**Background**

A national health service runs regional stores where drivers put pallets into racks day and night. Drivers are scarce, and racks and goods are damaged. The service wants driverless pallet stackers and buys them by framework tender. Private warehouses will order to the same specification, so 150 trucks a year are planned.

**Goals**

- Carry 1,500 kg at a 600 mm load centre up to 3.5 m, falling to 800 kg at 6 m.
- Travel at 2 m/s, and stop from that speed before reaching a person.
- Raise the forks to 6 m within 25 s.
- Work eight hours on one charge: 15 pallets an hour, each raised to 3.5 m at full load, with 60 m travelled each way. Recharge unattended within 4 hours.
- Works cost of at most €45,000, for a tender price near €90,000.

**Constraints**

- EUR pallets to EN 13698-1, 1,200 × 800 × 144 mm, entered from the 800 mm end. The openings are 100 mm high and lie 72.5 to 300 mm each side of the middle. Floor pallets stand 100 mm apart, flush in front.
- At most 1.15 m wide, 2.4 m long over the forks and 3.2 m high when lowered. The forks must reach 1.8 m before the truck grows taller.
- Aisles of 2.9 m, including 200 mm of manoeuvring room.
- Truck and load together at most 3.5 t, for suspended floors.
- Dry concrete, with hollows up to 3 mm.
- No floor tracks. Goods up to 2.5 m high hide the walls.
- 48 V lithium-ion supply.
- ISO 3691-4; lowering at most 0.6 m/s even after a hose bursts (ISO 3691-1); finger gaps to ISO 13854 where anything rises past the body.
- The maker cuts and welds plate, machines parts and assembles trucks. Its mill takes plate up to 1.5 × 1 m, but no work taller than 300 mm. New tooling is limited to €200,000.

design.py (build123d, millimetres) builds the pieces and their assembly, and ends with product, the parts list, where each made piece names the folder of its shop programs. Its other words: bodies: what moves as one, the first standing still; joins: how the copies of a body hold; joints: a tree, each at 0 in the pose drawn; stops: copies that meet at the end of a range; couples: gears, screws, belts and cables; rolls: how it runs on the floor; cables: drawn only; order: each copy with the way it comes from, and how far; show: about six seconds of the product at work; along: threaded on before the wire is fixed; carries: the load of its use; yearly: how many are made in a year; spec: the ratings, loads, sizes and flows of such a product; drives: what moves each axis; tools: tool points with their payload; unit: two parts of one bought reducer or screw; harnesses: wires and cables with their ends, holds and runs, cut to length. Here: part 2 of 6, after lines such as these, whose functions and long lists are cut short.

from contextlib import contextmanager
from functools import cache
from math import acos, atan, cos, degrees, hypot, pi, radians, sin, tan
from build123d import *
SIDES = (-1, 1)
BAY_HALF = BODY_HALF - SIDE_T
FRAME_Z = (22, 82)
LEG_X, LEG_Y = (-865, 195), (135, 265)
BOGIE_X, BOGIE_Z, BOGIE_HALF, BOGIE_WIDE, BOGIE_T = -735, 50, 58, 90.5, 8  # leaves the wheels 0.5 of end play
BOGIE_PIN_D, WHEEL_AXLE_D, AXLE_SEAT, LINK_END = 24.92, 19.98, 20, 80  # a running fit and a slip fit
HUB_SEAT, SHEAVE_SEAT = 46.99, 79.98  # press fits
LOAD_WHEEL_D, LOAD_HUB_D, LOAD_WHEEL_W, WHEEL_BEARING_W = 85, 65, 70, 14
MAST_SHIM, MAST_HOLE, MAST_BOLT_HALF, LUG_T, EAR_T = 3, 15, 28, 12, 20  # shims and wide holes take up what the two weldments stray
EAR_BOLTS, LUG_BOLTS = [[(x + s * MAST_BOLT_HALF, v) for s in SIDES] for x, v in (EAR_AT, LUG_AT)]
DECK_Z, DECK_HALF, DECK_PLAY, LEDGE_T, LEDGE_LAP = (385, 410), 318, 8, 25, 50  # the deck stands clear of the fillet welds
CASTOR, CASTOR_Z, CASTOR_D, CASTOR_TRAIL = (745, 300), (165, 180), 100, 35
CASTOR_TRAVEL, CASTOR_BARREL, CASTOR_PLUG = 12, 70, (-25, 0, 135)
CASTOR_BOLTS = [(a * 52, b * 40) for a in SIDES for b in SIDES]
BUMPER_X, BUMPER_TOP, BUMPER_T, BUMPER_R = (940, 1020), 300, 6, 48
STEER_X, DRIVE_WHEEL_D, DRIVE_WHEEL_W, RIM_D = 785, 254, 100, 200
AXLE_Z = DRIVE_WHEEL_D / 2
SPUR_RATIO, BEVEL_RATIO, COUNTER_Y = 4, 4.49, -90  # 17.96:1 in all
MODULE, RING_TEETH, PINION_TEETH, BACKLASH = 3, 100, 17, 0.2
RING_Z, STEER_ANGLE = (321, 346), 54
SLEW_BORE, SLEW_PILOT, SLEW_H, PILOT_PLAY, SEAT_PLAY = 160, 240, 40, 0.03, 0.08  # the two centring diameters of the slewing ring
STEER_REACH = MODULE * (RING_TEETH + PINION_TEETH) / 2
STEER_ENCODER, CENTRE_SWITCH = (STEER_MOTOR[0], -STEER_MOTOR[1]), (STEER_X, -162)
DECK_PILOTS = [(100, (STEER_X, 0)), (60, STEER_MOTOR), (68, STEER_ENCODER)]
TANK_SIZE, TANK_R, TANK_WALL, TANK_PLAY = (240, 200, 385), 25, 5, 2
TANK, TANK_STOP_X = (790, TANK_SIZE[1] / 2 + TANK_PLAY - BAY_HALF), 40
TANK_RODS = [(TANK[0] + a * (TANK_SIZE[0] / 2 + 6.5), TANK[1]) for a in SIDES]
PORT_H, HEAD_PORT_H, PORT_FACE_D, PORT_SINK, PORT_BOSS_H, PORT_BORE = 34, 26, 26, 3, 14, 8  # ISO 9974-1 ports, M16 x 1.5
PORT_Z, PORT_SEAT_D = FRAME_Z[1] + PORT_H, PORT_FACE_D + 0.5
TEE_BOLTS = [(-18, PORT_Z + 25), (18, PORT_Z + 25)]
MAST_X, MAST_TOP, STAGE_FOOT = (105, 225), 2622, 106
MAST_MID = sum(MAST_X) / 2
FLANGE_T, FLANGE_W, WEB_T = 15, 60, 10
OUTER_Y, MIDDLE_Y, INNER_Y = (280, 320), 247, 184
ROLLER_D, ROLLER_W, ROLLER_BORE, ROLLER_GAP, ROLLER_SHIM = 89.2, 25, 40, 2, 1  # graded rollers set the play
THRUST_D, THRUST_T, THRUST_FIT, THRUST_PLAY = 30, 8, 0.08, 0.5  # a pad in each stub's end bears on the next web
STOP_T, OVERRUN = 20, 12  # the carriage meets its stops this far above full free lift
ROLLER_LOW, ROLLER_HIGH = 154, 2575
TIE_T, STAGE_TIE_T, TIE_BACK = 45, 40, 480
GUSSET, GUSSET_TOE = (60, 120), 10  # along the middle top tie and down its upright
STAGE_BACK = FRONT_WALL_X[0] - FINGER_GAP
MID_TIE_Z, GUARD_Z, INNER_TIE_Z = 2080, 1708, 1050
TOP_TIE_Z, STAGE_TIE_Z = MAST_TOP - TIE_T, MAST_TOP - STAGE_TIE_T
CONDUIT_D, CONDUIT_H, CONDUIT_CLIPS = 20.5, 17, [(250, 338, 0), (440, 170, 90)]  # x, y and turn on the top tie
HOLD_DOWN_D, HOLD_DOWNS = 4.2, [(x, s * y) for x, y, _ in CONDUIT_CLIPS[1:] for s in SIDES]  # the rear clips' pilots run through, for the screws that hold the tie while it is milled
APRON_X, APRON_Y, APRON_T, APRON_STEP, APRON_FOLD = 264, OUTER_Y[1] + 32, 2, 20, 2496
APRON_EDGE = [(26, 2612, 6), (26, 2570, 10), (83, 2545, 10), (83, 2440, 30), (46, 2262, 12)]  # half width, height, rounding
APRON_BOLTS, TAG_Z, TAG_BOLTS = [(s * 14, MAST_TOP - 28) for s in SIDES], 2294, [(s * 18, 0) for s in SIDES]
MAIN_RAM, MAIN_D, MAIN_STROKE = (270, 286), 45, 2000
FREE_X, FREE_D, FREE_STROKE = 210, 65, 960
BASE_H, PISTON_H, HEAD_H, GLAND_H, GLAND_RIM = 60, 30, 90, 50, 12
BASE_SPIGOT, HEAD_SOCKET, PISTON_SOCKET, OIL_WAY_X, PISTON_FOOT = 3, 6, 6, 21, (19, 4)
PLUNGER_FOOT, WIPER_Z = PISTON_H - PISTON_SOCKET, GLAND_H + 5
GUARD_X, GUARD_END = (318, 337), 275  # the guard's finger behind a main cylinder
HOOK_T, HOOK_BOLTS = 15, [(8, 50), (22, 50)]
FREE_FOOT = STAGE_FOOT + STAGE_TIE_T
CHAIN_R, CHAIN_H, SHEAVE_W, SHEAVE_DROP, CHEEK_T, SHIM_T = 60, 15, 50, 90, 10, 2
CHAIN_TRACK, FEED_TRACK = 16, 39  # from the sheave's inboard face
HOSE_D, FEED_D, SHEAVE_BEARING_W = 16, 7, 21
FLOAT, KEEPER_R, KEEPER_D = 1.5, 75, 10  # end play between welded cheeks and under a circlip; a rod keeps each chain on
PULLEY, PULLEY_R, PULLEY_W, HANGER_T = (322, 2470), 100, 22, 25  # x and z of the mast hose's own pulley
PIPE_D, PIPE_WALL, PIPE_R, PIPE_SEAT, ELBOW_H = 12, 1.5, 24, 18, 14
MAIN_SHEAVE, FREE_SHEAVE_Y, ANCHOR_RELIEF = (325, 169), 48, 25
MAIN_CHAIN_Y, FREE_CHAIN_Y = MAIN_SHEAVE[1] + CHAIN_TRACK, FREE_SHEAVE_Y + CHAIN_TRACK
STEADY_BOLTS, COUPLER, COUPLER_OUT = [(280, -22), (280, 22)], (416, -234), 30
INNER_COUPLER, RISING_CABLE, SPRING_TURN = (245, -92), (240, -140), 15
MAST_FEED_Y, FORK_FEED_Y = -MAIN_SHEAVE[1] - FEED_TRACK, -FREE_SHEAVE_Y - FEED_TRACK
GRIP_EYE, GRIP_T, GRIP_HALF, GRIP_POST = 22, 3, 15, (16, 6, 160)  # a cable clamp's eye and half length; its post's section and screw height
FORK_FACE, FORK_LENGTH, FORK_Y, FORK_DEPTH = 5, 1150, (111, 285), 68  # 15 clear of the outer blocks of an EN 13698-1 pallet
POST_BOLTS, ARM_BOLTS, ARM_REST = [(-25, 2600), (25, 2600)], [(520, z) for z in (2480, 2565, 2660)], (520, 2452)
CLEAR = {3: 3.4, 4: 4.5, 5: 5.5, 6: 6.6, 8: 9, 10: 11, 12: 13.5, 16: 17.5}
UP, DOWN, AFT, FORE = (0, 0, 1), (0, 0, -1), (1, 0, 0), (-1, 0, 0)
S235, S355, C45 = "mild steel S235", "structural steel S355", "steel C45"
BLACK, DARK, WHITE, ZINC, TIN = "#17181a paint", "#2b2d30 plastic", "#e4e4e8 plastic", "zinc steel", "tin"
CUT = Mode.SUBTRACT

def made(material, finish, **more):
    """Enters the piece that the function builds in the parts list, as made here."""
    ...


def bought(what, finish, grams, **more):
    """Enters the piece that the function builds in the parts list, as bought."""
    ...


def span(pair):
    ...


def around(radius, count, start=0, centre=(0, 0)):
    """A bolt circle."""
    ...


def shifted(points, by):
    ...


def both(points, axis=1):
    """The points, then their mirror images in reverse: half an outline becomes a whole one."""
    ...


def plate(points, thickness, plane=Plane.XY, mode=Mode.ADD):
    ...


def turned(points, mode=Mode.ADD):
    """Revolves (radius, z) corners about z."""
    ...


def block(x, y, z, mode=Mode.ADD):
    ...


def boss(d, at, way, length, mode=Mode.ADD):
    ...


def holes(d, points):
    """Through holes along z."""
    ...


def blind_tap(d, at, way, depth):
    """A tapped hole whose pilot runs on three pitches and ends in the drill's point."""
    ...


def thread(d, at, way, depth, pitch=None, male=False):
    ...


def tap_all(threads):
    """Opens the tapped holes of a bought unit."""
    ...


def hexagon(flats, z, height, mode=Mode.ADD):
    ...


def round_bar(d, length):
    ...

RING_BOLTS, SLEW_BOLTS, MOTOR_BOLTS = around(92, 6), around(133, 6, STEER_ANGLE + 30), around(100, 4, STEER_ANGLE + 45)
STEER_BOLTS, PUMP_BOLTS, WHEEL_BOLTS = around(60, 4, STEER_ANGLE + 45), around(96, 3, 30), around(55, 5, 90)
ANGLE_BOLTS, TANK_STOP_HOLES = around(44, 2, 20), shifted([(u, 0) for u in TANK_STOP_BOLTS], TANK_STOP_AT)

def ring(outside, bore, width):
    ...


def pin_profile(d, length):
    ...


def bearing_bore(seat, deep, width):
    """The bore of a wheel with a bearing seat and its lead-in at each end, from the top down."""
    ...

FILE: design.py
@made(S355, BLACK)
def make_bogie_link():
    with BuildPart() as p:
        plate([(-LINK_END, -20, 15), (LINK_END, -20, 15), (LINK_END, 20, 15), (0, 34, 60), (-LINK_END, 20, 15)], BOGIE_T)
        for s in SIDES:  # set screws hold the axles
            boss(4, (s * BOGIE_HALF, 0, BOGIE_T / 2), (s, 0, 0), LINK_END - BOGIE_HALF, CUT)
        holes(AXLE_SEAT, both([(BOGIE_HALF, 0)], 0))
        holes(25, [(0, BOGIE_Z - LOAD_WHEEL_D / 2)])
    return p.part


@made("alloy steel 42CrMo4", ZINC)
def make_bogie_pin():
    with BuildPart() as p:
        turned(pin_profile(BOGIE_PIN_D, span(LEG_Y)))
    return p.part


@made("alloy steel 42CrMo4", "blackened steel")
def make_wheel_axle():
    with BuildPart() as p:
        turned(pin_profile(WHEEL_AXLE_D, BOGIE_WIDE))
    return p.part


LOAD_WHEEL = "load roller 85 x 70, polyurethane cast on a blasted and primed steel core, 650 kg"


@bought(LOAD_WHEEL, "steel", 1000)
def make_load_hub():  # seats for two sealed 6204
    r, w = LOAD_HUB_D / 2, LOAD_WHEEL_W
    with BuildPart() as p:
        turned([(r, 0), (r, w), *bearing_bore(HUB_SEAT, WHEEL_BEARING_W, w)])
    return p.part


@bought(LOAD_WHEEL, "#e6dccb plastic", 200)
def make_load_tyre():
    with BuildPart() as p:
        turned([(LOAD_HUB_D / 2, 0), (LOAD_WHEEL_D / 2, 0, 2), (LOAD_WHEEL_D / 2, LOAD_WHEEL_W, 2), (LOAD_HUB_D / 2, LOAD_WHEEL_W)])
    return p.part


WHEEL_SPACER = (25, 21, LOAD_WHEEL_W - 2 * WHEEL_BEARING_W)


@made(S235, "steel")
def make_wheel_spacer():  # between the inner rings, so that the links can't preload the balls
    return ring(*WHEEL_SPACER)


@bought("BEARING 6204", "steel", 35)
def make_wheel_bearing_inner():
    return ring(28.6, 20, WHEEL_BEARING_W)


@bought("BEARING 6204", "steel", 70)
def make_wheel_bearing_outer():
    return ring(47, 29.2, WHEEL_BEARING_W)


@bought("support washer DIN 988 20x28x2", "steel", 5)
def make_wheel_shim():
    return ring(28, 20.2, SHIM_T)


@bought("shim ring DIN 988 25x35x1", "steel", 4)
def make_bogie_shim():
    return ring(35, 25.2, 1)


# The castors give, so that the drive wheel keeps its load: on a tyre worn by 6, in a hollow 3 deep, each bears 2.0 kN and leaves it 8.7 of the laden tail's 12.8.
# Their oil locks open only while the forks are under 0.5 m. Above that, and without current, they hold the rams where they stand and the truck creeps.
CASTOR_NAME = f"sprung stabiliser swivel castor 100 x 40, polyurethane, 500 kg, 1.5 kN preload, 60 N/mm over {CASTOR_TRAVEL} mm, with oil lock valve 24 V 4 W"
RAM_COLLAR = (60, 72)


@bought(CASTOR_NAME, ZINC, 3100)
def make_castor_plate():  # spring and oil lie in its barrel, under the valve's coil
    r, (low, high) = CASTOR_BARREL / 2, RAM_COLLAR
    with BuildPart() as p:
        plate(both([(67, 55, 12), (-67, 55, 12)]), 8, Plane.XY.offset(-8))
        turned([(0, 0), (r, 0), (r, 115, 5), (15, 115), (15, 150, 2), (0, 150)])
        boss(10, CASTOR_PLUG, AFT, 12)
        turned([(0, -8), (20.05, -8), (20.05, low), (26.05, low), (26.05, high + CASTOR_TRAVEL), (0, high + CASTOR_TRAVEL)], CUT)
        holes(CLEAR[10], CASTOR_BOLTS)
    return p.part


@bought(CASTOR_NAME, "chrome", 1100)
def make_castor_ram():
    low, high = RAM_COLLAR
    with BuildPart() as p:
        turned([(0, -50), (24, -50), (24, -44), (15, -44), (15, -22), (20, -22), (20, low), (26, low), (26, high), (0, high)])
    return p.part


@bought(CASTOR_NAME, ZINC, 1500)
def make_castor_fork():
    axle = CASTOR_D / 2 - CASTOR_Z[0]
    with BuildPart() as p:
        turned([(15.05, -22.1), (42, -22.1), (42, -43.9), (15.05, -43.9)])
        for y in (-26, 32):
            plate([(-25, -43), (25, -43), (CASTOR_TRAIL + 20, axle - 15, 12), (CASTOR_TRAIL - 15, axle - 15, 12)], 6, Plane.XZ.offset(-y))
        for s in SIDES:
            boss(26, (CASTOR_TRAIL, s * 20.2, axle), (0, s, 0), 7)
        boss(15, (CASTOR_TRAIL, -36, axle), (0, 1, 0), 72)
    return p.part


@bought(CASTOR_NAME, "#c9803f plastic", 1200)
def make_castor_wheel():
    with BuildPart() as p:
        turned([(7.55, -20), (CASTOR_D / 2, -20, 5), (CASTOR_D / 2, 20, 5), (7.55, 20)])
    return p.part


# ---------------------------------------------------------------- drive and steering, about the steering axis

GEARBOX = "spur and bevel wheel gearbox 17.96:1, taper roller bearings, lip seal, oil filled"
GEARBOX_TAPS = [thread(10, (*at, RING_Z[0]), DOWN, 20) for at in RING_BOLTS]
PINION_SEAT_Z, NECK_TOP, INPUT_SEAL = 287, RING_Z[1] + 8, (55, 40, 7)
HUB_TAPS = [thread(12, (u, -8, AXLE_Z - v), (0, -1, 0), 22) for u, v in WHEEL_BOLTS]


@bought(GEARBOX, "#303236 paint", 25000, threads=GEARBOX_TAPS)
def make_gearbox_case():
    pilot = (SLEW_BORE - PILOT_PLAY) / 2
    with BuildPart() as p:
        boss(215, (0, 0, 262), UP, RING_Z[0] - 262)
        turned([(0, RING_Z[0]), (pilot, RING_Z[0]), (pilot, NECK_TOP - 1), (pilot - 1, NECK_TOP), (0, NECK_TOP)])  # centres the ring gear and the slewing ring
        turned([(36, RING_Z[0]), (68, RING_Z[0]), (68, NECK_TOP), (36, NECK_TOP)], CUT)
        boss(160, (0, COUNTER_Y, 262), UP, RING_Z[0] - 262)
        plate([(-78, AXLE_Z), (78, AXLE_Z), (55, 263), (-55, 263)], 74, Plane.XZ.offset(56))
        boss(176, (0, -54, AXLE_Z), (0, -1, 0), 80)
        boss(104, (0, -54, AXLE_Z), (0, 1, 0), 22)
        boss(60.1, (0, -30, AXLE_Z), (0, -1, 0), 98, CUT)
        boss(158, (0, -62, AXLE_Z), (0, -1, 0), 50, CUT)
        boss(148, (0, COUNTER_Y, 270), UP, 26, CUT)
        boss(36.1, (0, COUNTER_Y, AXLE_Z), UP, 178, CUT)
        boss(42, (0, 0, 270), UP, NECK_TOP - 270, CUT)
        boss(INPUT_SEAL[0], (0, 0, NECK_TOP), DOWN, INPUT_SEAL[2], CUT)
        tap_all(GEARBOX_TAPS)
    return p.part


@bought("radial shaft seal 40 x 55 x 7", "black rubber", 14, material="rubber NBR")
def make_input_seal():
    return ring(*INPUT_SEAL)


@bought(GEARBOX, "steel", 6000, threads=HUB_TAPS)
def make_gearbox_axle():
    with BuildPart() as p:
        boss(60, (0, -127.8, AXLE_Z), (0, 1, 0), 100)
        boss(140, (0, -31.8, AXLE_Z), (0, 1, 0), 23.8)
        boss(79.9, (0, -8, AXLE_Z), (0, 1, 0), 12)
        boss(152, (0, -62.2, AXLE_Z), (0, -1, 0), 10)  # crown wheel
        tap_all(HUB_TAPS)
    return p.part


@bought(GEARBOX, "steel", 3500)
def make_gearbox_countershaft():
    with BuildPart() as p:
        turned([(0, 180), (14, 180), (17, 204), (18, 204), (18, 270.2), (71.9, 270.2), (71.9, 295.8), (18, 295.8), (18, 304), (0, 304)])
    return p.part


@bought(GEARBOX, "steel", 300)
def make_gearbox_pinion():
    with BuildPart() as p:
        boss(36, (0, 0, 271), UP, 60)
        boss(20.02, (0, 0, 300), UP, 31, CUT)
        boss(14.5, (0, 0, PINION_SEAT_Z), DOWN, 20, CUT)
        boss(CLEAR[8], (0, 0, PINION_SEAT_Z), UP, 20, CUT)
        block((0, 12.8), (-3, 3), (300, 331), CUT)
    return p.part


DRIVE_WHEEL = "bolt-on drive wheel 254 x 100, polyurethane cast on steel, 1,600 kg"


@bought(DRIVE_WHEEL, BLACK, 8100)
def make_drive_rim():
    r, w = RIM_D / 2, DRIVE_WHEEL_W / 2
    with BuildPart() as p:
        turned(both([(r, w - 2), (r - 2, w), (r - 12, w), (r - 12, 8), (41, 8), (40, 7)]))
        holes(CLEAR[12], WHEEL_BOLTS)
    return p.part


@bought(DRIVE_WHEEL, "#c9803f plastic", 4500)
def make_drive_tyre():
    with BuildPart() as p:
        turned(both([(DRIVE_WHEEL_D / 2, DRIVE_WHEEL_W / 2 - 4, 6), (RIM_D / 2, DRIVE_WHEEL_W / 2)]))
    return p.part


def gear_sketch(teeth):
    """Involute teeth of 20 degrees, the first on +x."""
    pitch = MODULE * teeth / 2
    base, root, tip = pitch * cos(radians(20)), pitch - 1.25 * MODULE, pitch + MODULE
    involute = lambda r: tan(acos(min(base / r, 1))) - acos(min(base / r, 1))
    half = lambda r: (pi * MODULE / 2 - BACKLASH) / (2 * pitch) + involute(pitch) - involute(r)
    at = lambda r, k, s: (r * cos(2 * pi * k / teeth + s * half(r)), r * sin(2 * pi * k / teeth + s * half(r)))
    start = max(base, root)
    edges = []
    for k in range(teeth):
        for s in SIDES:
            for a, b in ((start, pitch), (pitch, tip)) if base > root else ((root, tip),):
                edges.append(Edge.make_three_point_arc(at(a, k, s), at((a + b) / 2, k, s), at(b, k, s)))
            if base > root:
                edges.append(Edge.make_line(at(root, k, s), at(base, k, s)))
        edges += [Edge.make_line(at(tip, k, -1), at(tip, k, 1)), Edge.make_line(at(root, k, 1), at(root, k + 1, -1))]
    return Face(Wire(edges))


@made("alloy steel 42CrMo4", "blackened steel")
def make_ring_gear():
    with BuildPart() as p:
        extrude(gear_sketch(RING_TEETH), span(RING_Z), dir=UP)
        holes(SLEW_BORE, [(0, 0)])
        holes(CLEAR[10], RING_BOLTS)
    return p.part


@made("alloy steel 42CrMo4", "blackened steel")
def make_steering_pinion():  # keyway to DIN 6885
    with BuildPart() as p:
        extrude(gear_sketch(PINION_TEETH), span(RING_Z), dir=UP)
        holes(20, [(0, 0)])
        block((0, 12.8), (-3, 3), (0, span(RING_Z)), CUT)
    return p.part


SLEW = "sealed four-point slewing ring bearing 160 x 290 x 40, with centring bore and spigot"
SLEW_TAPS = [thread(10, (*at, RING_Z[1] + SLEW_H), DOWN, 25) for at in SLEW_BOLTS]


@bought(SLEW, "steel", 5200)
def make_slewing_inner():
    z = RING_Z[1]
    with BuildPart() as p:
        turned([(SLEW_BORE / 2, z), (110, z), (110, z + 14), (116, z + 14), (116, z + 26), (110, z + 26), (110, z + 35), (SLEW_BORE / 2, z + 35)])
        with Locations(*[(*at, z + 35) for at in RING_BOLTS]):
            CounterBoreHole(CLEAR[10] / 2, 9, 15)
    return p.part


@bought(SLEW, "steel", 6600, threads=SLEW_TAPS)
def make_slewing_outer():
    z, top, pilot = RING_Z[1], RING_Z[1] + SLEW_H, (SLEW_PILOT - SEAT_PLAY) / 2
    with BuildPart() as p:
        turned([(145, z + 5), (110.05, z + 5), (110.05, z + 13.95), (116.05, z + 13.95), (116.05, z + 26.05), (110.05, z + 26.05),
                (110.05, top + 3.5), (pilot - 0.5, top + 3.5), (pilot, top + 3), (pilot, top), (145, top)])
        tap_all(SLEW_TAPS)
    return p.part


MOTOR_H, BRAKE_H, MOTOR_STUDS, MOTOR_PLUG = 280, 55, [(112, y, 262) for y in (-32, 0, 32)], (-22, -98, 255)


def motor_frame(bolts, d, flange):
    """An upright induction motor: flange, stack, slotted end shield, terminal board and encoder socket."""
    turned([(15.05, 0), (flange / 2, 0), (flange / 2, 12), (84, 12), (84, 215), (88, 215), (88, MOTOR_H, 8), (15.05, MOTOR_H), (15.05, 240.2), (51, 240.2), (51, 29.8), (15.05, 29.8)])
    with Locations((0, 0, 243)), PolarLocations(88, 12, 50, 200):
        Box(14, 10, 38, mode=CUT)
    block((75, 128), (-50, 50), (240, MOTOR_STUDS[0][2]))
    for at in MOTOR_STUDS:
        boss(8, at, UP, 14)
    boss(14, MOTOR_PLUG, (0, 1, 0), 18)
    for at in bolts:
        boss(CLEAR[d], (*at, 0), UP, 12, CUT)


TRACTION = "three-phase induction traction motor 48 V 3 kW 2700 rpm with sensor bearing"
BRAKE_BOLTS = around(62, 3, 60)
BRAKE_TAPS = [thread(6, (*at, MOTOR_H), DOWN, 16) for at in BRAKE_BOLTS]


@bought(TRACTION, "#222326 paint", 22000, threads=BRAKE_TAPS)
def make_traction_stator():
    pilot = (DECK_PILOTS[0][0] - PILOT_PLAY) / 2
    with BuildPart() as p:
        motor_frame(MOTOR_BOLTS, 8, 220)
        turned([(15.05, 0), (15.05, -10), (49, -10), (pilot, -9), (pilot, 0)])
        tap_all(BRAKE_TAPS)
    return p.part


ROTOR_TAP = [thread(8, (0, 0, -109.5), UP, 19)]


@bought(TRACTION, "steel", 9000, threads=ROTOR_TAP)
def make_traction_rotor():
    with BuildPart() as p:
        turned([(0, -109.5), (10, -109.5), (10, -79), (18, -79), (20, -75), (20, -12), (15, -12), (15, 30), (50, 30), (50, 240), (15, 240), (15, MOTOR_H + 2), (0, MOTOR_H + 2)])
        block((0, 12.5), (-3, 3), (-108, -82))
        hexagon(24, MOTOR_H + 2, 22)
        boss(12, (0, 0, MOTOR_H), UP, BRAKE_H + 25)  # for the speed encoder
        tap_all(ROTOR_TAP)
    return p.part


BRAKE = "spring-applied disc brake 24 V 30 W 32 Nm with varistor, closes in 50 ms"
SPEED_BOLTS = around(38, 2)
SPEED_TAPS = [thread(4, (*at, BRAKE_H), DOWN, 10) for at in SPEED_BOLTS]


@bought(BRAKE, "steel", 3600, threads=SPEED_TAPS)
def make_brake_magnet():
    with BuildPart() as p:
        turned([(20, 0), (72, 0), (72, BRAKE_H, 3), (20, BRAKE_H), (20, 18.2), (55, 18.2), (55, 7.8), (20, 7.8)])
        boss(12, (0, -80, 38), (0, 1, 0), 12)
        holes(CLEAR[6], BRAKE_BOLTS)
        tap_all(SPEED_TAPS)
    return p.part


@bought(BRAKE, "#55504a plastic", 300)
def make_brake_disc():
    with BuildPart() as p:
        boss(106, (0, 0, 8), UP, 10)
        hexagon(23.96, 8, 10, CUT)
    return p.part


SPEED_ENCODER, SPEED_PLUG = "hollow-shaft safety speed encoder 24 V, sine and cosine, PL d", (0, 39, 24)
CLAMP_H, CLAMP_SCREW = 9, (10, -5, 4.5)  # the slit ring on its hub, and where the screw's head bears
CLAMP_TAP = [thread(3, (CLAMP_SCREW[0], 0.5, CLAMP_SCREW[2]), (0, 1, 0), 9)]


@bought(SPEED_ENCODER, "aluminium", 260)
def make_speed_encoder():
    with BuildPart() as p:
        plate(both([(45, 0), (45, 2), (27, 2), (27, CLAMP_H + 6)], 0), 16, Plane.XZ.offset(-8))
        block((-25, 25), (-8, 8), (0, CLAMP_H + 4), CUT)
        turned([(0, CLAMP_H + 4), (29, CLAMP_H + 4), (29, 48, 3), (0, 48)])
        boss(15, SPEED_PLUG, (0, -1, 0), 12)
        boss(24.2, (0, 0, 0), UP, 30, CUT)
        holes(CLEAR[4], SPEED_BOLTS)
    return p.part


@bought(SPEED_ENCODER, "steel", 90, threads=CLAMP_TAP)
def make_encoder_hub():
    with BuildPart() as p:
        turned([(6, 0), (16, 0), (16, CLAMP_H), (12, CLAMP_H), (12, 27), (6, 27)])
        block((0, 16), (-0.5, 0.5), (0, 27), CUT)
        boss(6, CLAMP_SCREW, (0, -1, 0), 12, CUT)
        boss(CLEAR[3], CLAMP_SCREW, (0, 1, 0), -CLAMP_SCREW[1], CUT)
        tap_all(CLAMP_TAP)
    return p.part


STEERING = "steering motor 48 V 0.6 kW 2275 rpm with encoder and planetary gearhead 25.83:1"
PINION_Z = RING_Z[0] + 3


@bought(STEERING, "aluminium", 7500)
def make_steering_motor():
    with BuildPart() as p:
        plate([(*at, 10) for at in around(74, 4, STEER_ANGLE + 45)], 10)
        turned([(12.55, -15), (29, -15), (29.97, -14), (29.97, 0), (46, 0), (46, 85), (50, 85), (50, 125), (48, 125), (48, 215), (50, 215), (50, 265, 6),
                (0, 265), (0, 40.2), (25.2, 40.2), (25.2, 19.8), (12.55, 19.8)])
        boss(26, (0, 0, 265), UP, 12)
        boss(25.1, (0, 0, 0), UP, 10, CUT)
        holes(CLEAR[8], STEER_BOLTS)
    return p.part


SHAFT_TAP = [thread(6, (0, 0, PINION_Z - DECK_Z[1] + 0.5), UP, 16)]


@bought(STEERING, "steel", 700, threads=SHAFT_TAP)
def make_steering_shaft():
    z = PINION_Z - DECK_Z[1]
    with BuildPart() as p:
        turned([(0, z + 0.5), (9.5, z + 0.5), (9.99, z + 1), (9.99, z + span(RING_Z)), (12.5, z + span(RING_Z)), (12.5, 20), (25, 20), (25, 40), (0, 40)])
        block((0, 12.5), (-2.99, 2.99), (z + 2, z + 22))
        tap_all(SHAFT_TAP)
    return p.part


ANGLE_ENCODER, ANGLE_PLUG = "multiturn absolute safety steering encoder 24 V, PL d, with shrouded measuring pinion of 17 teeth, module 3", (0, 0, 70)
MEASURE_Z = (RING_Z[1] - 12 - DECK_Z[1], RING_Z[1] - 2 - DECK_Z[1])


@bought(ANGLE_ENCODER, "aluminium", 650)
def make_angle_encoder():
    r, floor = DECK_PILOTS[2][0] / 2 - 0.03, MEASURE_Z[0] - 5
    with BuildPart() as p:
        with BuildSketch():
            SlotCenterPoint((0, 0), ANGLE_BOLTS[0], 18)
            Circle(r + 4)
        extrude(amount=6)
        turned([(0, floor), (r - 1, floor), (r, floor + 1), (r, 6), (29, 6), (29, 60, 3), (0, 60)])
        boss(15, ANGLE_PLUG, DOWN, 10)
        turned([(0, floor + 3), (r - 3, floor + 3), (r - 3, -30), (5.05, -30), (5.05, 9.8), (12.2, 9.8), (12.2, 20.2), (0, 20.2)], CUT)
        boss(MODULE * (RING_TEETH + 2) + 8, (STEER_X - STEER_ENCODER[0], -STEER_ENCODER[1], floor), UP, -floor - 20, CUT)
        holes(CLEAR[6], ANGLE_BOLTS)
    return p.part


@bought(ANGLE_ENCODER, "black plastic", 90)
def make_encoder_pinion():
    with BuildPart() as p:
        extrude(Pos(0, 0, MEASURE_Z[0]) * gear_sketch(PINION_TEETH), span(MEASURE_Z), dir=UP)
        turned([(0, MEASURE_Z[1]), (5, MEASURE_Z[1]), (5, 10), (12, 10), (12, 20), (0, 20)])
    return p.part


GUARD_BOLTS, GUARD_T = around(60, 4, -45)[:2], 4


@made("PA12", "black plastic")
def make_pinion_guard():  # keeps fingers out of the gears' mesh
    deep = DECK_Z[0] - PINION_Z + 9
    with BuildPart() as p:
        plate(both([(0, 37), (32, 56, 8), (56, 56, 12)]), GUARD_T, Plane.XY.offset(-GUARD_T))
        turned([(0, 0), (37, 0), (37, -deep - GUARD_T, 6), (0, -deep - GUARD_T)])
        turned([(0, 0), (37 - GUARD_T, 0), (37 - GUARD_T, -deep, 2), (0, -deep)], CUT)
        boss(MODULE * (RING_TEETH + 2) + 8, (-STEER_REACH, 0, 0), DOWN, deep, CUT)
        holes(11.4, GUARD_BOLTS)
    return p.part


@bought("steel compression limiter M8, 8.4 x 11 x 4", ZINC, 1.2)
def make_guard_sleeve():
    return ring(11, 8.4, GUARD_T)


@bought("inductive proximity switch M12 x 100, 24 V", "steel", 60, threads=[thread(12, (0, 0, 0), DOWN, 87, 1, True)])
def make_centre_switch():
    with BuildPart() as p:
        boss(12, (0, 0, 15), DOWN, 102)
        hexagon(17, 0, 4)
    return p.part


# ---------------------------------------------------------------- hydraulic supply
# Tank > pump > check valve > tee > both main cylinders > their heads > two pipes > mast hose > pipe > free-lift cylinder;
# back by the holding and lowering valves, in series. Every cylinder port has a burst valve that shuts against outflow:
# at 25 l/min at the main rams' feet, which pass 16 in work, at 15 at their heads, which pass 12, and at 20 on the free ram, which lets out 18.
# That is 0.52 m/s at the forks through the feet, and 0.31 + 0.20 through a leaking mast hose; ISO 3691-1 allows 0.6.
# The free lift starts at 9 bar empty and 98 loaded, the main lift at 26 and 118; the mast hose loses 5, so the free lift goes first.

PUMP_UNIT = "pump unit: induction motor 48 V 8 kW S3 with sensor bearing and gear pump 16 ml, 200 bar"
VALVE_BOLTS = [(-26, -45), (26, -45)]
PUMP_INLET = (-42, 0, -105)
PUMP_TAPS = [*[thread(8, (x, -40, z), (0, 1, 0), 16) for x, z in VALVE_BOLTS], thread(27, PUMP_INLET, AFT, 20, 2)]


@bought(PUMP_UNIT, "#222326 paint", 38000, threads=PUMP_TAPS)
def make_pump_unit():
    with BuildPart() as p:
        motor_frame(PUMP_BOLTS, 10, 210)
        boss(104, (0, 0, 0), UP, MOTOR_H)
        boss(121, (0, 0, 0), DOWN, 10)
        plate(both([(42, 40, 8), (-42, 40, 8)]), 115, Plane.XY.offset(-125))
        tap_all(PUMP_TAPS)
    return p.part


HOLD_PLUG, PRESSURE_PLUG = (93, -62, -80), (78, -62, -46)


@bought("lift valve block: relief 145 bar, check valve, holding valve 24 V 18 W, proportional lowering valve 24 V 20 W, pressure sensor with a signal of 0.5 to 4.5 V, return filter", "aluminium", 2800)
def make_valve_block():
    with BuildPart() as p:
        block((-38, 38), (-100, -40), (-100, -30))
        boss(18, (-38, -80, -60), FORE, 18)
        boss(16, (0, -80, -100), DOWN, 18)
        boss(36, (0, -100, -70), (0, -1, 0), 45)
        boss(12, (0, -128, -70), UP, 26)
        for d, (x, y, z) in ((32, HOLD_PLUG), (20, PRESSURE_PLUG)):
            boss(d, (38, y, z), AFT, x - 48)
            boss(12, (x, y, z), FORE, 10)
        for x, z in VALVE_BOLTS:
            boss(CLEAR[8], (x, -40, z), (0, -1, 0), 60, CUT)
    return p.part


def tank_body(inset=0):
    """The tank as a solid; it shrinks free of its mould, which parts at y = 0."""
    with BuildPart() as body:
        with BuildSketch(Plane.XZ), Locations((0, TANK_SIZE[2] / 2)):
            Rectangle(TANK_SIZE[0] - 2 * inset, TANK_SIZE[2] - 2 * inset)
        extrude(amount=TANK_SIZE[1] / 2 - inset, both=True)
        fillet(body.edges(), TANK_R - inset)
    return body.part


TANK_BORES, TANK_PORTS, TANK_FILLER = (22, 11), [(-72, TANK_SIZE[1] / 2, z) for z in (48, 92)], (50, 42, TANK_SIZE[2])


@made("HDPE", "#dcd8c8 plastic")
def make_oil_tank():  # 16 litres, filled with 14; the rams draw 9.5
    with BuildPart() as p:
        add(tank_body())
        add(tank_body(TANK_WALL), mode=CUT)
        boss(25, TANK_FILLER, DOWN, 10, CUT)
        for d, at in zip(TANK_BORES, TANK_PORTS):
            boss(d, at, (0, -1, 0), 10, CUT)
    return p.part


@made(S235, BLACK)
def make_tank_bar():
    rods = shifted(TANK_RODS, (-TANK[0], -TANK[1]))
    with BuildPart() as p:
        plate(both([(rods[1][0] + 14, 15, 5), (rods[0][0] - 14, 15, 5)]), BUMPER_T)
        holes(CLEAR[8], rods)
    return p.part


@made(S235, ZINC)
def make_stud_sleeve():  # the tank bar is tightened on it, and it keeps the stud's thread off the tank
    return ring(12, 9, TANK_SIZE[2] + TANK_PLAY)


@bought("self-adhesive foam pad 60 x 18 x 3", "black rubber", 1, material="foam")
def make_tank_pad():  # drawn squeezed to 2
    with BuildPart() as p:
        block((-30, 30), (-9, 9), (0, TANK_PLAY))
    return p.part


def tank_barb(bore, hose):
    with BuildPart() as p:
        turned([(bore / 2, 0), (hose / 2 + 6, 0), (hose / 2 + 6, 4), (hose / 2, 4), (hose / 2, 14), (hose / 2 + 1, 14), (hose / 2, 20), (bore / 2, 20)])
    return p.part


@bought("spin-weld hose barb 25 mm", "#dcd8c8 plastic", 10, material="HDPE")
def make_suction_barb():
    return tank_barb(TANK_BORES[0], 25)


@bought("spin-weld hose barb 13 mm", "#dcd8c8 plastic", 5, material="HDPE")
def make_return_barb():
    return tank_barb(TANK_BORES[1], 13)


@bought("suction elbow M27x2 with 25 mm hose tail", ZINC, 160, threads=[thread(27, (0, 0, 0), DOWN, 16, 2, True)])
def make_suction_elbow():
    with BuildPart() as p:
        block((-16, 16), (-16, 16), (0, 40))
        boss(27, (0, 0, 0), DOWN, 16)
        boss(25, (0, 0, 24), (0, -1, 0), 36)
    return p.part


@bought("snap-in filler breather cap 25 mm", "#c0281e plastic", 30, material="PP")
def make_filler_cap():
    with BuildPart() as p:
        turned([(11, -14), (11.8, -14), (13.2, -7), (13.2, -5.6), (12.4, -TANK_WALL), (12.4, 0), (21, 0), (21, 22, 4), (0, 22), (0, 14), (11, 14)])
        with Locations((0, 0, -7)), PolarLocations(12, 6):
            Box(6, 3, 14, mode=CUT)
        boss(4, (0, 0, 8), AFT, 25, CUT)
    return p.part


@bought("hydraulic tee block with flow regulator, 24 degree cone ends, 250 bar", ZINC, 900)
def make_tee_block():
    with BuildPart() as p:
        block((-28, 28), (PORT_Z - 18, PORT_Z + 35), (0, 38))
        boss(16, (-46, PORT_Z, 22), AFT, 92)
        boss(16, (0, PORT_Z, 38), UP, 18)
        holes(CLEAR[6], TEE_BOLTS)
    return p.part


def pipe_nut(plane):
    """The nut and cutting ring of an ISO 8434-1 end 12L, on the plane's z."""
    plate(around(22 / 2 / cos(pi / 6), 6), 15, plane.offset(PIPE_SEAT - 3))
    boss(PIPE_D, plane.offset(PIPE_SEAT).origin, plane.z_dir, 12, CUT)


def pipe_end(at, way):
    boss(16, at, way, PIPE_SEAT)
    pipe_nut(Plane(at, UP, way))


ELBOW_TIP, ANCHOR_THREAD = ELBOW_H + 24, [thread(8, (0, 0, 0), DOWN, 12, male=True)]


def anchor_block(length=0):
    """A fitting's body, with its stud below and the mast hose's cone above."""
    block((-10, length + 10), (-10, 10), (0, ELBOW_H + 10))
    boss(8, (0, 0, 0), DOWN, 12)
    boss(16, (0, 0, ELBOW_TIP), DOWN, 20)


@bought("anchor elbow with M8 stud, 12L pipe end and 24 degree hose cone, 250 bar", ZINC, 130, threads=ANCHOR_THREAD)
def make_hose_elbow():
    with BuildPart() as p:
        anchor_block()
        pipe_end((0, 0, ELBOW_H), AFT)
    return p.part


BANJO_REACH = 39  # from the port's face to the pipe's axis
HEAD_PORT_Z = FRAME_Z[1] + BASE_H + PISTON_H + MAIN_STROKE + GLAND_H - HEAD_H + HEAD_PORT_H
CROSS_X = MAIN_RAM[0] + MAIN_D / 2 + 12.5 - PORT_SINK + PORT_BOSS_H + BANJO_REACH

@bought("anchor tee with M8 stud, two 12L pipe ends and 24 degree hose cone, 250 bar", ZINC, 260, threads=ANCHOR_THREAD)
def make_hose_tee():
    x = CROSS_X - PULLEY[0]
    with BuildPart() as p:
        anchor_block(x)
        for s in SIDES:
            pipe_end((x, 0, ELBOW_H), (0, s, 0))
    return p.part


STUD_L = 12  # ISO 9974-2 stud end: a parallel thread, tightened until its shoulder's captive seal lies on the port's face
PORT_STUD = [thread(16, (0, 0, 0), DOWN, STUD_L, 1.5, True)]


def stud_end(height=7):
    boss(16, (0, 0, 0), DOWN, STUD_L)
    hexagon(22, 0, height)


@bought("bleed plug M16x1.5, ISO 9974-4, with NBR face seal", ZINC, 40, threads=PORT_STUD)
def make_bleed_plug():
    with BuildPart() as p:
        stud_end()
    return p.part


@bought("stud coupling M16x1.5, ISO 9974-2, 24 degree cone, with hose burst valve 25 l/min", ZINC, 45, threads=PORT_STUD)
def make_oil_coupling():
    with BuildPart() as p:
        stud_end(10)
        boss(16, (0, 0, 0), UP, PIPE_SEAT)
        holes(5, around(3.5, 3))
    return p.part


@bought("stud coupling M16x1.5, ISO 9974-2, 12L pipe end, with hose burst valve 20 l/min", ZINC, 70, threads=PORT_STUD)
def make_transfer_coupling():
    with BuildPart() as p:
        add(make_oil_coupling())
        pipe_nut(Plane.XY)
    return p.part


@bought("banjo coupling M16x1.5, ISO 9974-2, 12L pipe end, with hose burst valve 15 l/min", ZINC, 200, threads=PORT_STUD)
def make_head_banjo():
    with BuildPart() as p:
        stud_end(BANJO_REACH - 12)
        block((-13, 13), (-13, 13), (BANJO_REACH - 12, BANJO_REACH + 12))
        hexagon(19, BANJO_REACH + 12, 7)
        pipe_end((0, 0, BANJO_REACH), AFT)
        boss(PORT_BORE, (0, 0, -STUD_L), UP, STUD_L + BANJO_REACH + 5, CUT)
        boss(PORT_BORE - 1, (0, 0, BANJO_REACH), AFT, PIPE_SEAT, CUT)
    return p.part


# Steel pipes lead from the cylinders' ports to the two anchors of the mast hose, which stand under its pulley:
# the upper one plumb, the lower one 3 forward, so that its nut keeps the finger gap however it is turned.
PIPE_RISE, FREE_PORT_Z = 75, FREE_FOOT + PORT_H
UPPER_ANCHOR, LOWER_ANCHOR = (PULLEY[0], PULLEY_R, HEAD_PORT_Z + PIPE_RISE), (PULLEY[0] - 3, -PULLEY_R, FREE_PORT_Z + PIPE_RISE)
CROSS_PIPE, TRANSFER_PIPE = [[(CROSS_X, s * MAIN_RAM[1], HEAD_PORT_Z), (CROSS_X, s * MAIN_RAM[1], UPPER_ANCHOR[2]), (CROSS_X, *UPPER_ANCHOR[1:])] for s in SIDES]
FREE_PIPE = [(FREE_X + FREE_D / 2 + 10 - PORT_SINK, 0, FREE_PORT_Z), (LOWER_ANCHOR[0], 0, FREE_PORT_Z), (LOWER_ANCHOR[0], 0, LOWER_ANCHOR[2]), LOWER_ANCHOR]


def pipe_corners(way):
    """The way from fitting to fitting, shortened to their seats."""
    corners = [Vector(at) for at in way]
    for end, neighbour in ((0, 1), (-1, -2)):
        corners[end] += (corners[neighbour] - corners[end]).normalized() * PIPE_SEAT
    return corners


def pipe(way):
    corners = pipe_corners(way)
    with BuildPart() as p:
        with BuildLine() as path:
            FilletPolyline(*corners, radius=PIPE_R)
        with BuildSketch(Plane(corners[0], z_dir=corners[1] - corners[0])):
            Circle(PIPE_D / 2)
            Circle(PIPE_D / 2 - PIPE_WALL, mode=CUT)
        sweep(path=path.wire())
    return p.part


@made(S235, BLACK)
def make_transfer_pipe():
    return pipe(TRANSFER_PIPE)


@made(S235, BLACK)
def make_cross_pipe():
    return pipe(CROSS_PIPE)


@made(S235, ZINC)
def make_free_pipe():
    return pipe(FREE_PIPE)


HOSE_ARM_T, HOSE_ARM_H = 20, 14
HOSE_ARMS = {"Upper": (82, UPPER_ANCHOR[2] - ELBOW_H - MID_TIE_Z - TIE_T), "Lower": (24, LOWER_ANCHOR[2] - ELBOW_H - FREE_FOOT)}  # reach and rise from the tie


def hose_arm_bolts(which):
    return [(HOSE_ARMS[which][0] + x, 0) for x in (32, 54)]


def hose_arm(which):
    """Reaches over the middle stage's foot tie and carries an anchor elbow at x = 0."""
    (reach, rise), end = HOSE_ARMS[which], PULLEY[0] - STAGE_BACK
    with BuildPart() as p:
        plate([(end, rise), (end, rise - HOSE_ARM_H), (reach, rise - HOSE_ARM_H, 3), (reach, 0), (reach + 66, 0), (reach + 66, HOSE_ARM_H),
               (reach + 20, HOSE_ARM_H, 2), (reach + 20, rise, 3)], HOSE_ARM_T)
        boss(8, (0, 0, HOSE_ARM_T / 2), (0, 1, 0), rise, CUT)
        for x, _ in hose_arm_bolts(which):
            boss(CLEAR[8], (x, 0, HOSE_ARM_T / 2), (0, 1, 0), HOSE_ARM_H, CUT)
    return p.part


@made(S355, BLACK)
def make_upper_hose_arm():
    return hose_arm("Upper")


@made(S355, BLACK)
def make_lower_hose_arm():
    return hose_arm("Lower")


PULLEY_RIM, PULLEY_BORE, PULLEY_COVE = PULLEY_R + 6, 25.2, HOSE_D / 2 + 0.5


@made("acetal (POM)", "black plastic")
def make_hose_pulley():  # bends the DN10 hose on a radius of 92, 5.75 diameters; the tie above keeps the hose in
    with BuildPart() as p:
        add(ring(2 * PULLEY_RIM, PULLEY_BORE, PULLEY_W))
        with BuildSketch(Plane.XZ), Locations((PULLEY_R - HOSE_D / 2 + 20, PULLEY_W / 2)):
            SlotOverall(40, 2 * PULLEY_COVE)
        revolve(axis=Axis.Z, mode=CUT)
    return p.part


@made(S355, BLACK)
def make_pulley_hanger():
    with BuildPart() as p:
        plate(both([(45, STAGE_TIE_Z - PULLEY[1]), (26, -28, 22)], 0), HANGER_T)
        holes(25, [(0, 0)])
    return p.part


# ---------------------------------------------------------------- mast

SPIGOT_D, SPIGOT_H = 25, 8
STUB_H = MIDDLE_Y - INNER_Y - WEB_T - ROLLER_W - ROLLER_GAP
THRUST_FLOOR = STUB_H + ROLLER_W + ROLLER_GAP - THRUST_PLAY - THRUST_T

# At full lift a roller bears 15.8 kN on 21 of tread: 790 MPa, under the 805 at which a track of S450 first yields.


OUTER_TAPS = [thread(12, (x - MAST_MID, 0, z), (0, 1, 0), FLANGE_T) for x, z in LUG_BOLTS]


@bought("hot-rolled mast U-profile 120 x 40, S450J2, fine-straightened, track 90 +0.5, cut to length, drilled and tapped", BLACK, 50800, material=S355, threads=OUTER_TAPS)
def make_outer_upright():
    w = span(MAST_X) / 2
    with BuildPart() as p:
        plate(both([(w, 0), (w, span(OUTER_Y)), (w - FLANGE_T, span(OUTER_Y)), (w - FLANGE_T, FLANGE_T)], 0), MAST_TOP - FRAME_Z[1], Plane.XY.offset(FRAME_Z[1]))
        boss(SPIGOT_D, (0, 0, ROLLER_HIGH), (0, 1, 0), FLANGE_T, CUT)
        tap_all(OUTER_TAPS)
    return p.part


@bought("hot-rolled mast I-profile 120 x 60, S450J2, fine-straightened, track 90 +0.5, cut to length and drilled", BLACK, 53500, material=S355)
def make_stage_upright():
    w, y = span(MAST_X) / 2, FLANGE_W / 2
    with BuildPart() as p:
        plate(both(both([(w, y), (w - FLANGE_T, y), (w - FLANGE_T, WEB_T / 2, 4)], 0)), MAST_TOP - STAGE_FOOT, Plane.XY.offset(STAGE_FOOT))
        for z in (ROLLER_LOW, ROLLER_HIGH):
            boss(SPIGOT_D, (0, -WEB_T / 2, z), (0, 1, 0), WEB_T, CUT)
    return p.part


@made(S355, BLACK)
def make_carriage_stop():  # closes the top of an inner track, over the carriage's cheek
    w = span(MAST_X) / 2 - FLANGE_T - 0.5
    with BuildPart() as p:
        plate(both([(w, INNER_Y - WEB_T / 2, 5), (w, FORK_Y[0], 12)], 0), STOP_T)
    return p.part


def outer_tie_edge():
    """Half of a tie that wraps the outer upright and its cylinder."""
    y = OUTER_Y[1]
    return [(TIE_BACK, 312, 25), (300, y + 32, 60), (200, y + 32, 60), (MAST_X[0], y + 10), (MAST_X[0], y), (MAST_X[1], y), (250, y + 4), (320, y + 4, 30), (400, 262, 30)]


@made(S355, BLACK)
def make_outer_top_tie():
    with BuildPart() as p:
        plate(both(outer_tie_edge()), TIE_T)
        for y, z in POST_BOLTS:
            blind_tap(10, (TIE_BACK, y, z - TOP_TIE_Z), FORE, 22)
        for s in SIDES:
            for x, z in APRON_BOLTS:
                blind_tap(10, (APRON_X + x, s * APRON_Y, z - TOP_TIE_Z), (0, -s, 0), 16)
            for x, y, _ in CONDUIT_CLIPS:
                blind_tap(5, (x, s * y, TIE_T), DOWN, 10)
        holes(HOLD_DOWN_D, HOLD_DOWNS)
    return p.part


@made(S355, BLACK)
def make_outer_mid_tie():
    x, y = MAIN_SHEAVE[0] + CHAIN_R, MAIN_CHAIN_Y
    with BuildPart() as p:
        plate(both([*outer_tie_edge(), (400, y + 36, 5), (x - 18, y + 24, 8), (x - 18, y - 18, 8), (400, y - 36, 5)]), TIE_T)
        holes(CLEAR[16], both([(x, y)]))
        blind_tap(6, (*COUPLER, TIE_T), DOWN, 14)
        for at in shifted(hose_arm_bolts("Upper"), UPPER_ANCHOR):
            blind_tap(8, (*at, TIE_T), DOWN, 18)
    return p.part


@made(S355, BLACK)
def make_cylinder_guard():
    y, (x0, x1) = OUTER_Y[1], GUARD_X
    with BuildPart() as p:
        plate([(MAST_X[0], y), (MAST_X[1], y), (250, y + 3), (x0, y + 3, 30), (x0, GUARD_END), (x1, GUARD_END), (x1, y + 30, 55), (200, y + 30, 60), (MAST_X[0], y + 10)], TIE_T)
        for at in shifted(both(HOOK_BOLTS, 0), MAIN_RAM):
            for z, way in ((0, UP), (TIE_T, DOWN)):  # turned over, it serves the other side
                blind_tap(6, (*at, z), way, 14)
    return p.part


@made(S355, BLACK)
def make_cylinder_hook():  # a pair holds a main cylinder's tube, which triples the ram's buckling load
    with BuildPart() as p:
        boss(MAIN_D + 37, (0, 0, 0), UP, HOOK_T)
        plate([(0, 0), (28, 0), (28, 57, 4), (0, 57)], HOOK_T)
        plate([(1, -1), (60, -60), (60, 60), (1, 60)], HOOK_T, mode=Mode.INTERSECT)
        holes(MAIN_D + 21, [(0, 0)])
        holes(CLEAR[6], HOOK_BOLTS)
    return p.part


@made(S355, BLACK)
def make_mast_ear():
    with BuildPart() as p:
        plate([(MAST_X[0], OUTER_Y[1]), (MAST_X[1], OUTER_Y[1]), (MAST_X[1], BAY_HALF - 4, 15), (MAST_X[0], BAY_HALF - 4, 15)], EAR_T)
        holes(MAST_HOLE, EAR_BOLTS)
    return p.part


@made("steel DC01", BLACK)
def make_ram_apron():
    """Hangs from the top tie over a main plunger and its sheave; a step stiffens it."""
    t, top, foot = APRON_T, APRON_EDGE[0][1], APRON_EDGE[-1][1]
    with BuildPart() as p:
        plate([(top, 0), (top, t), (APRON_FOLD, t, t), (APRON_FOLD, APRON_STEP + t, 2 * t), (foot, APRON_STEP + t), (foot, APRON_STEP),
               (APRON_FOLD - t, APRON_STEP, t), (APRON_FOLD - t, 0, 2 * t)], 200, Plane.YZ.offset(-100))
        plate(both(APRON_EDGE, 0), APRON_STEP + t, mode=Mode.INTERSECT)
        holes(CLEAR[10], APRON_BOLTS)
        holes(CLEAR[4], shifted(TAG_BOLTS, (0, TAG_Z)))
    return p.part


@made("aluminium 5052-H32", "aluminium")
def make_mast_tag():
    with BuildPart() as p:
        plate(both([(32, 17, 4), (-32, 17, 4)]), APRON_T)
        holes(CLEAR[4], TAG_BOLTS)
    return p.part


@made(S355, BLACK)
def make_middle_top_tie():
    (x, y), back = MAIN_RAM, MAST_X[1]
    with BuildPart() as p:
        plate(both([(380, 130, 20), (326, 250, 10), (x + 28, 255, 5), (x + 28, y + 28, 26), (x - 28, y + 28, 26), (x - 28, MIDDLE_Y + 28, 4), (back, MIDDLE_Y + 28),
                    (back, MIDDLE_Y - 29), (262, MIDDLE_Y - 29, 10), (320, 112, 20)]), STAGE_TIE_T)
        holes(CLEAR[16], both([MAIN_RAM]))
    return p.part


@made(S355, BLACK)
def make_tie_gusset():  # the sheaves hang behind the rams; it leads their moment from the middle top tie into the upright's web
    w, h = GUSSET
    with BuildPart() as p:
        plate([(0, 0), (0, -h), (GUSSET_TOE, -h), (w, -GUSSET_TOE), (w, 0)], WEB_T)
        chamfer(p.edges().filter_by(Axis.Z).sort_by_distance((0, 0, 0))[0], GUSSET_TOE)  # clears the tie's own weld
    return p.part


@made(S355, BLACK)
def make_middle_foot_tie():
    with BuildPart() as p:
        plate(both([(STAGE_BACK, 249, 30), (MAST_X[1], 249), (MAST_X[1], MIDDLE_Y - 29), (304, MIDDLE_Y - 29, 10)]), TIE_T)
    return p.part


@made(S355, BLACK)
def make_inner_top_tie():
    with BuildPart() as p:
        plate(both([(300, 105, 15), (236, INNER_Y + 16), (MAST_X[1], INNER_Y + 16), (MAST_X[1], 140), (260, 45, 20)]), STAGE_TIE_T)
    return p.part


@made(S355, BLACK)
def make_inner_mid_tie():
    with BuildPart() as p:
        plate(both([(300, 100, 15), (232, INNER_Y + 6), (MAST_X[1], INNER_Y + 6), (MAST_X[1], 100), (256, 36, 10)]), STAGE_TIE_T)
        holes(CLEAR[16], both([(FREE_X + CHAIN_R, FREE_CHAIN_Y)]))
        holes(10, STEADY_BOLTS)
        blind_tap(6, (*INNER_COUPLER, STAGE_TIE_T), DOWN, 14)
    return p.part


@made(S355, BLACK)
def make_inner_foot_tie():
    with BuildPart() as p:
        plate(both([(300, INNER_Y + 28, 12), (MAST_X[1], INNER_Y + 28), (MAST_X[1], 110, 10), (185, 70, 10), (FREE_X - 44, 25, 10)]), STAGE_TIE_T)
        holes(CLEAR[16], both([(MAIN_SHEAVE[0] - CHAIN_R, MAIN_CHAIN_Y)]))
        holes(CLEAR[10], [(FREE_X, 0)])
        blind_tap(6, (*around(GRIP_EYE, 1, SPRING_TURN, (MAIN_SHEAVE[0] - CHAIN_R, MAST_FEED_Y))[0], STAGE_TIE_T), DOWN, 15)
        for x, _ in hose_arm_bolts("Lower"):
            blind_tap(8, (LOWER_ANCHOR[0] - x, LOWER_ANCHOR[1], STAGE_TIE_T), DOWN, 18)
    return p.part


def stub_profile(shoulder):
    r, top = ROLLER_BORE / 2 + 0.01, shoulder + ROLLER_W - 1
    return [(0, -SPIGOT_H), (11.4, -SPIGOT_H), (12.4, 1 - SPIGOT_H), (12.4, 0), (27, 0), (27, shoulder - ROLLER_SHIM), (r, shoulder - ROLLER_SHIM), (r, top - 1), (r - 1, top),
            (THRUST_D / 2 + 0.5, top), (THRUST_D / 2, top - 0.5), (THRUST_D / 2, THRUST_FLOOR), (0, THRUST_FLOOR)]


@made(S355, BLACK)
def make_stage_stub():
    with BuildPart() as p:
        turned(stub_profile(STUB_H))
    return p.part


@made("acetal (POM)", WHITE)
def make_thrust_pad():  # takes the mast's side load; faced to suit the welded stage
    r = (THRUST_D + THRUST_FIT) / 2
    with BuildPart() as p:
        turned([(0, 0), (r, 0), (r, THRUST_T - 1), (r - 1, THRUST_T), (0, THRUST_T)])
    return p.part


@bought("shim ring DIN 988 40x50x1", "steel", 6)
def make_roller_shim():
    return ring(50, 40.2, ROLLER_SHIM)


ROLLER = "sealed mast guide roller bearing 40 x 89.2 x 25"


@bought(ROLLER, "steel", 200)
def make_roller_inner():
    with BuildPart() as p:
        turned([(ROLLER_BORE / 2 + 1, 0), (28, 0), (28, 7), (32, 7), (32, 18), (28, 18), (28, ROLLER_W - 1), (ROLLER_BORE / 2, ROLLER_W - 1), (ROLLER_BORE / 2, 1)])
    return p.part


@bought(ROLLER, "steel", 600)
def make_mast_roller():
    with BuildPart() as p:
        turned([(28.05, 0), (ROLLER_D / 2, 0, 2), (ROLLER_D / 2, ROLLER_W, 2), (28.05, ROLLER_W), (28.05, 18.05), (32.05, 18.05), (32.05, 6.95), (28.05, 6.95)])
    return p.part


def sheave_cheek(keeper, end):
    with BuildPart() as p:
        plate(both([(30, SHEAVE_DROP), (30, -end, 25)], 0), CHEEK_T)
        holes(25, [(0, 0)])
        holes(KEEPER_D + 0.2, [(0, keeper)])
    return p.part


@made(S355, BLACK)
def make_sheave_cheek():
    return sheave_cheek(KEEPER_R, 28)


@made(S355, BLACK)
def make_crosshead_cheek():
    return sheave_cheek(-KEEPER_R, KEEPER_R + 16)


CHEEK_OUT = SHIM_T + FLOAT / 2 + CHEEK_T  # from a main sheave's face to its cheek's outside


@made(S235, BLACK)
def make_main_keeper():
    return round_bar(KEEPER_D, SHEAVE_W + 2 * CHEEK_OUT)


@made(S235, BLACK)
def make_free_keeper():
    return round_bar(KEEPER_D, 2 * (FREE_SHEAVE_Y + SHEAVE_W))


SHEAVE_R = CHAIN_R + 5
SHEAVE_GROOVES = [(CHAIN_TRACK, 25, CHAIN_R - CHAIN_H / 2), (FEED_TRACK, FEED_D + 1, CHAIN_R - FEED_D / 2)]  # middle, width, root radius


@made(C45, "blackened steel")
def make_sheave():  # one track for the chain and one for a cable, which it bends on 8 diameters; seats for two 6405
    with BuildPart() as p:
        turned([(SHEAVE_R - 1, 0), (SHEAVE_R, 1), (SHEAVE_R, SHEAVE_W - 1), (SHEAVE_R - 1, SHEAVE_W), *bearing_bore(SHEAVE_SEAT, SHEAVE_BEARING_W, SHEAVE_W)])
        for z, w, r in SHEAVE_GROOVES:
            turned([(r, z - w / 2), (SHEAVE_R, z - w / 2), (SHEAVE_R, z + w / 2), (r, z + w / 2)], CUT)
    return p.part


SHEAVE_BEARING = "ball bearing 6405-2RS, 25 x 80 x 21"


@bought(SHEAVE_BEARING, "steel", 200)
def make_sheave_bearing_inner():
    with BuildPart() as p:
        turned([(12.5, 0), (22.5, 0), (22.5, 6), (27, 6), (27, 15), (22.5, 15), (22.5, SHEAVE_BEARING_W), (12.5, SHEAVE_BEARING_W)])
    return p.part


@bought(SHEAVE_BEARING, "steel", 330)
def make_sheave_bearing_outer():
    with BuildPart() as p:
        turned([(40, 0), (22.55, 0), (22.55, 5.95), (27.05, 5.95), (27.05, 15.05), (22.55, 15.05), (22.55, SHEAVE_BEARING_W), (40, SHEAVE_BEARING_W)])
    return p.part


@bought("support washer DIN 988 25x35x2", "steel", 7)
def make_sheave_shim():
    return ring(35, 25.2, SHIM_T)


@bought("circlip DIN 471 25x1.2", "blackened steel", 2, material="spring steel")
def make_circlip():
    with BuildPart() as p:
        add(ring(31, 23.9, 1.2))
        block((0, 20), (-1.5, 1.5), (0, 2), CUT)
    return p.part


PIN_D, PIN_GRIP, AXLE_GRIP = 24.97, SHEAVE_W + 2 * CHEEK_OUT + FLOAT, 2 * (FREE_SHEAVE_Y + SHEAVE_W + SHIM_T) + FLOAT
PULLEY_GRIP = PULLEY_W + 2 * SHIM_T + HANGER_T + FLOAT


def headed_profile(grip):
    r = PIN_D / 2
    return [(0, -5), (15, -5), (16, -4), (16, 0), (r, 0), (r, grip + 4), (r - 1, grip + 5), (0, grip + 5)]


def headed_pin(grip):
    """A pin with a relief under its head and a groove for a DIN 471 circlip."""
    with BuildPart() as p:
        turned(headed_profile(grip))
        for z in (0, grip):
            turned([(11.95, z), (13, z), (13, z + 1.3), (11.95, z + 1.3)], CUT)
    return p.part


@made("alloy steel 42CrMo4", "blackened steel")
def make_sheave_pin():
    return headed_pin(PIN_GRIP)


@made("alloy steel 42CrMo4", "blackened steel")
def make_crosshead_axle():
    return headed_pin(AXLE_GRIP)


@made("alloy steel 42CrMo4", "blackened steel")
def make_pulley_pin():
    return headed_pin(PULLEY_GRIP)


@made(S355, BLACK)
def make_cylinder_lug():  # steadies the free-lift cylinder
    with BuildPart() as p:
        plate(both([(FREE_X + 26, 36), (297, 36, 8)]), CHEEK_T)
        holes(FREE_D + 20.2, [(FREE_X, 0)])
        holes(CLEAR[10], STEADY_BOLTS)
    return p.part


@made(S355, BLACK)
def make_crosshead_plate():
    with BuildPart() as p:
        plate(both([(36, FREE_SHEAVE_Y - SHIM_T, 5), (-36, FREE_SHEAVE_Y - SHIM_T, 5)]), 15)
        holes(CLEAR[16], [(0, 0)])
    return p.part


ANCHOR_NECK, ANCHOR_STUD, ANCHOR_H = 28, 90, 73


@bought("leaf chain anchor bolt M16 x 90 for LH1044, with pin and cotter", "blackened steel", 340, threads=[thread(16, (0, 0, ANCHOR_NECK), DOWN, ANCHOR_STUD, male=True)])
def make_chain_anchor():
    with BuildPart() as p:
        block((-11, 11), (-12, 12), (ANCHOR_NECK, ANCHOR_H))
        fillet(p.edges().filter_by(Axis.Y).group_by(Axis.Z)[-1], 8)
        boss(16, (0, 0, ANCHOR_NECK), DOWN, ANCHOR_STUD)
        boss(6, (0, -14, ANCHOR_H - 11), (0, 1, 0), 28)
    return p.part


# Plunger cylinders. Every size follows from the plunger's diameter d: bore d + 10, tube d + 20, gland thread d + 15.

def base_profile(d):
    r = d / 2 + 10
    return [(0, 0), (r - 1, 0), (r, 1), (r, BASE_H - BASE_SPIGOT), (r - 5.1, BASE_H - BASE_SPIGOT), (r - 5.1, BASE_H), (15, BASE_H), (15, PORT_H - 9), (0, PORT_H - 9)]


def cylinder_base(d):
    """The piston rests on its top; oil comes in from the side, and rises past the piston's foot to its whole face."""
    with BuildPart() as p:
        turned(base_profile(d))
        blind_tap(10, (0, 0, 0), UP, 14)
        boss(9, (-OIL_WAY_X, 0, BASE_H), DOWN, BASE_H - PORT_H + 5, CUT)
        boss(PORT_BORE, (0, 0, PORT_H), FORE, OIL_WAY_X, CUT)
        boss(16, (0, 0, PORT_H), AFT, d, CUT)
        boss(PORT_FACE_D, (d / 2 + 10 - PORT_SINK, 0, PORT_H), AFT, d, CUT)
    return p.part


def head_profile(d):
    r, floor = d / 2, HEAD_H - GLAND_H
    return [(r + 5, HEAD_SOCKET), (r + 10.1, HEAD_SOCKET), (r + 10.1, 0), (r + 11.5, 0), (r + 12.5, 1), (r + 12.5, HEAD_H - 1), (r + 11.5, HEAD_H),
            (r + 8.5, HEAD_H), (r + 7.5, HEAD_H - 1), (r + 7.5, floor + 20), (r + 6, floor + 20), (r + 5, floor + 17)]


def cylinder_head(d):
    with BuildPart() as p:
        turned(head_profile(d))
        boss(PORT_BORE, (0, 0, HEAD_PORT_H), AFT, d, CUT)
        boss(PORT_SEAT_D, (d / 2 + 12.5 - PORT_SINK, 0, HEAD_PORT_H), AFT, d, CUT)
    return p.part


@made(S355, BLACK)
def make_port_boss():  # holds a fitting's whole thread outside the head's wall, clear of the piston
    return ring(PORT_FACE_D, 16, PORT_BOSS_H)


def gland_profile(d):
    r, top = d / 2, GLAND_H + GLAND_RIM
    return [(r + 0.05, 1), (r + 1, 0), (r + 4, 0), (r + 4.95, 2), (r + 4.95, 28), (r + 6.5, 28), (r + 7.5, 29), (r + 7.5, GLAND_H), (r + 12.5, GLAND_H), (r + 12.5, top - 1), (r + 11.5, top),
            (r + 2.75, top), (r + 2.75, WIPER_Z + 1), (r + 0.05, WIPER_Z + 1)]


def gland_grooves(d):
    """(from, to, root radius): O-ring, squeezed 25%, and thread relief outside; ISO 5597 rod seal and ISO 6195-A wiper inside."""
    return [(10, 12.8, d / 2 + 3.5), (GLAND_H - 4, GLAND_H, d / 2 + 6.3)], [(32, 38.3, d / 2 + 4), (WIPER_Z, WIPER_Z + 5, d / 2 + 4)]


def cylinder_gland(d):
    outside, inside = gland_grooves(d)
    with BuildPart() as p:
        turned(gland_profile(d))
        for grooves, mouth in ((outside, d / 2 + 8), (inside, d / 2)):
            for z0, z1, r in grooves:
                turned([(r, z0), (mouth, z0), (mouth, z1), (r, z1)], CUT)
        for at in around(d / 2 + 8.5, 2):  # for a pin spanner
            boss(4.2, (*at, GLAND_H + GLAND_RIM), DOWN, 6, CUT)
    return p.part
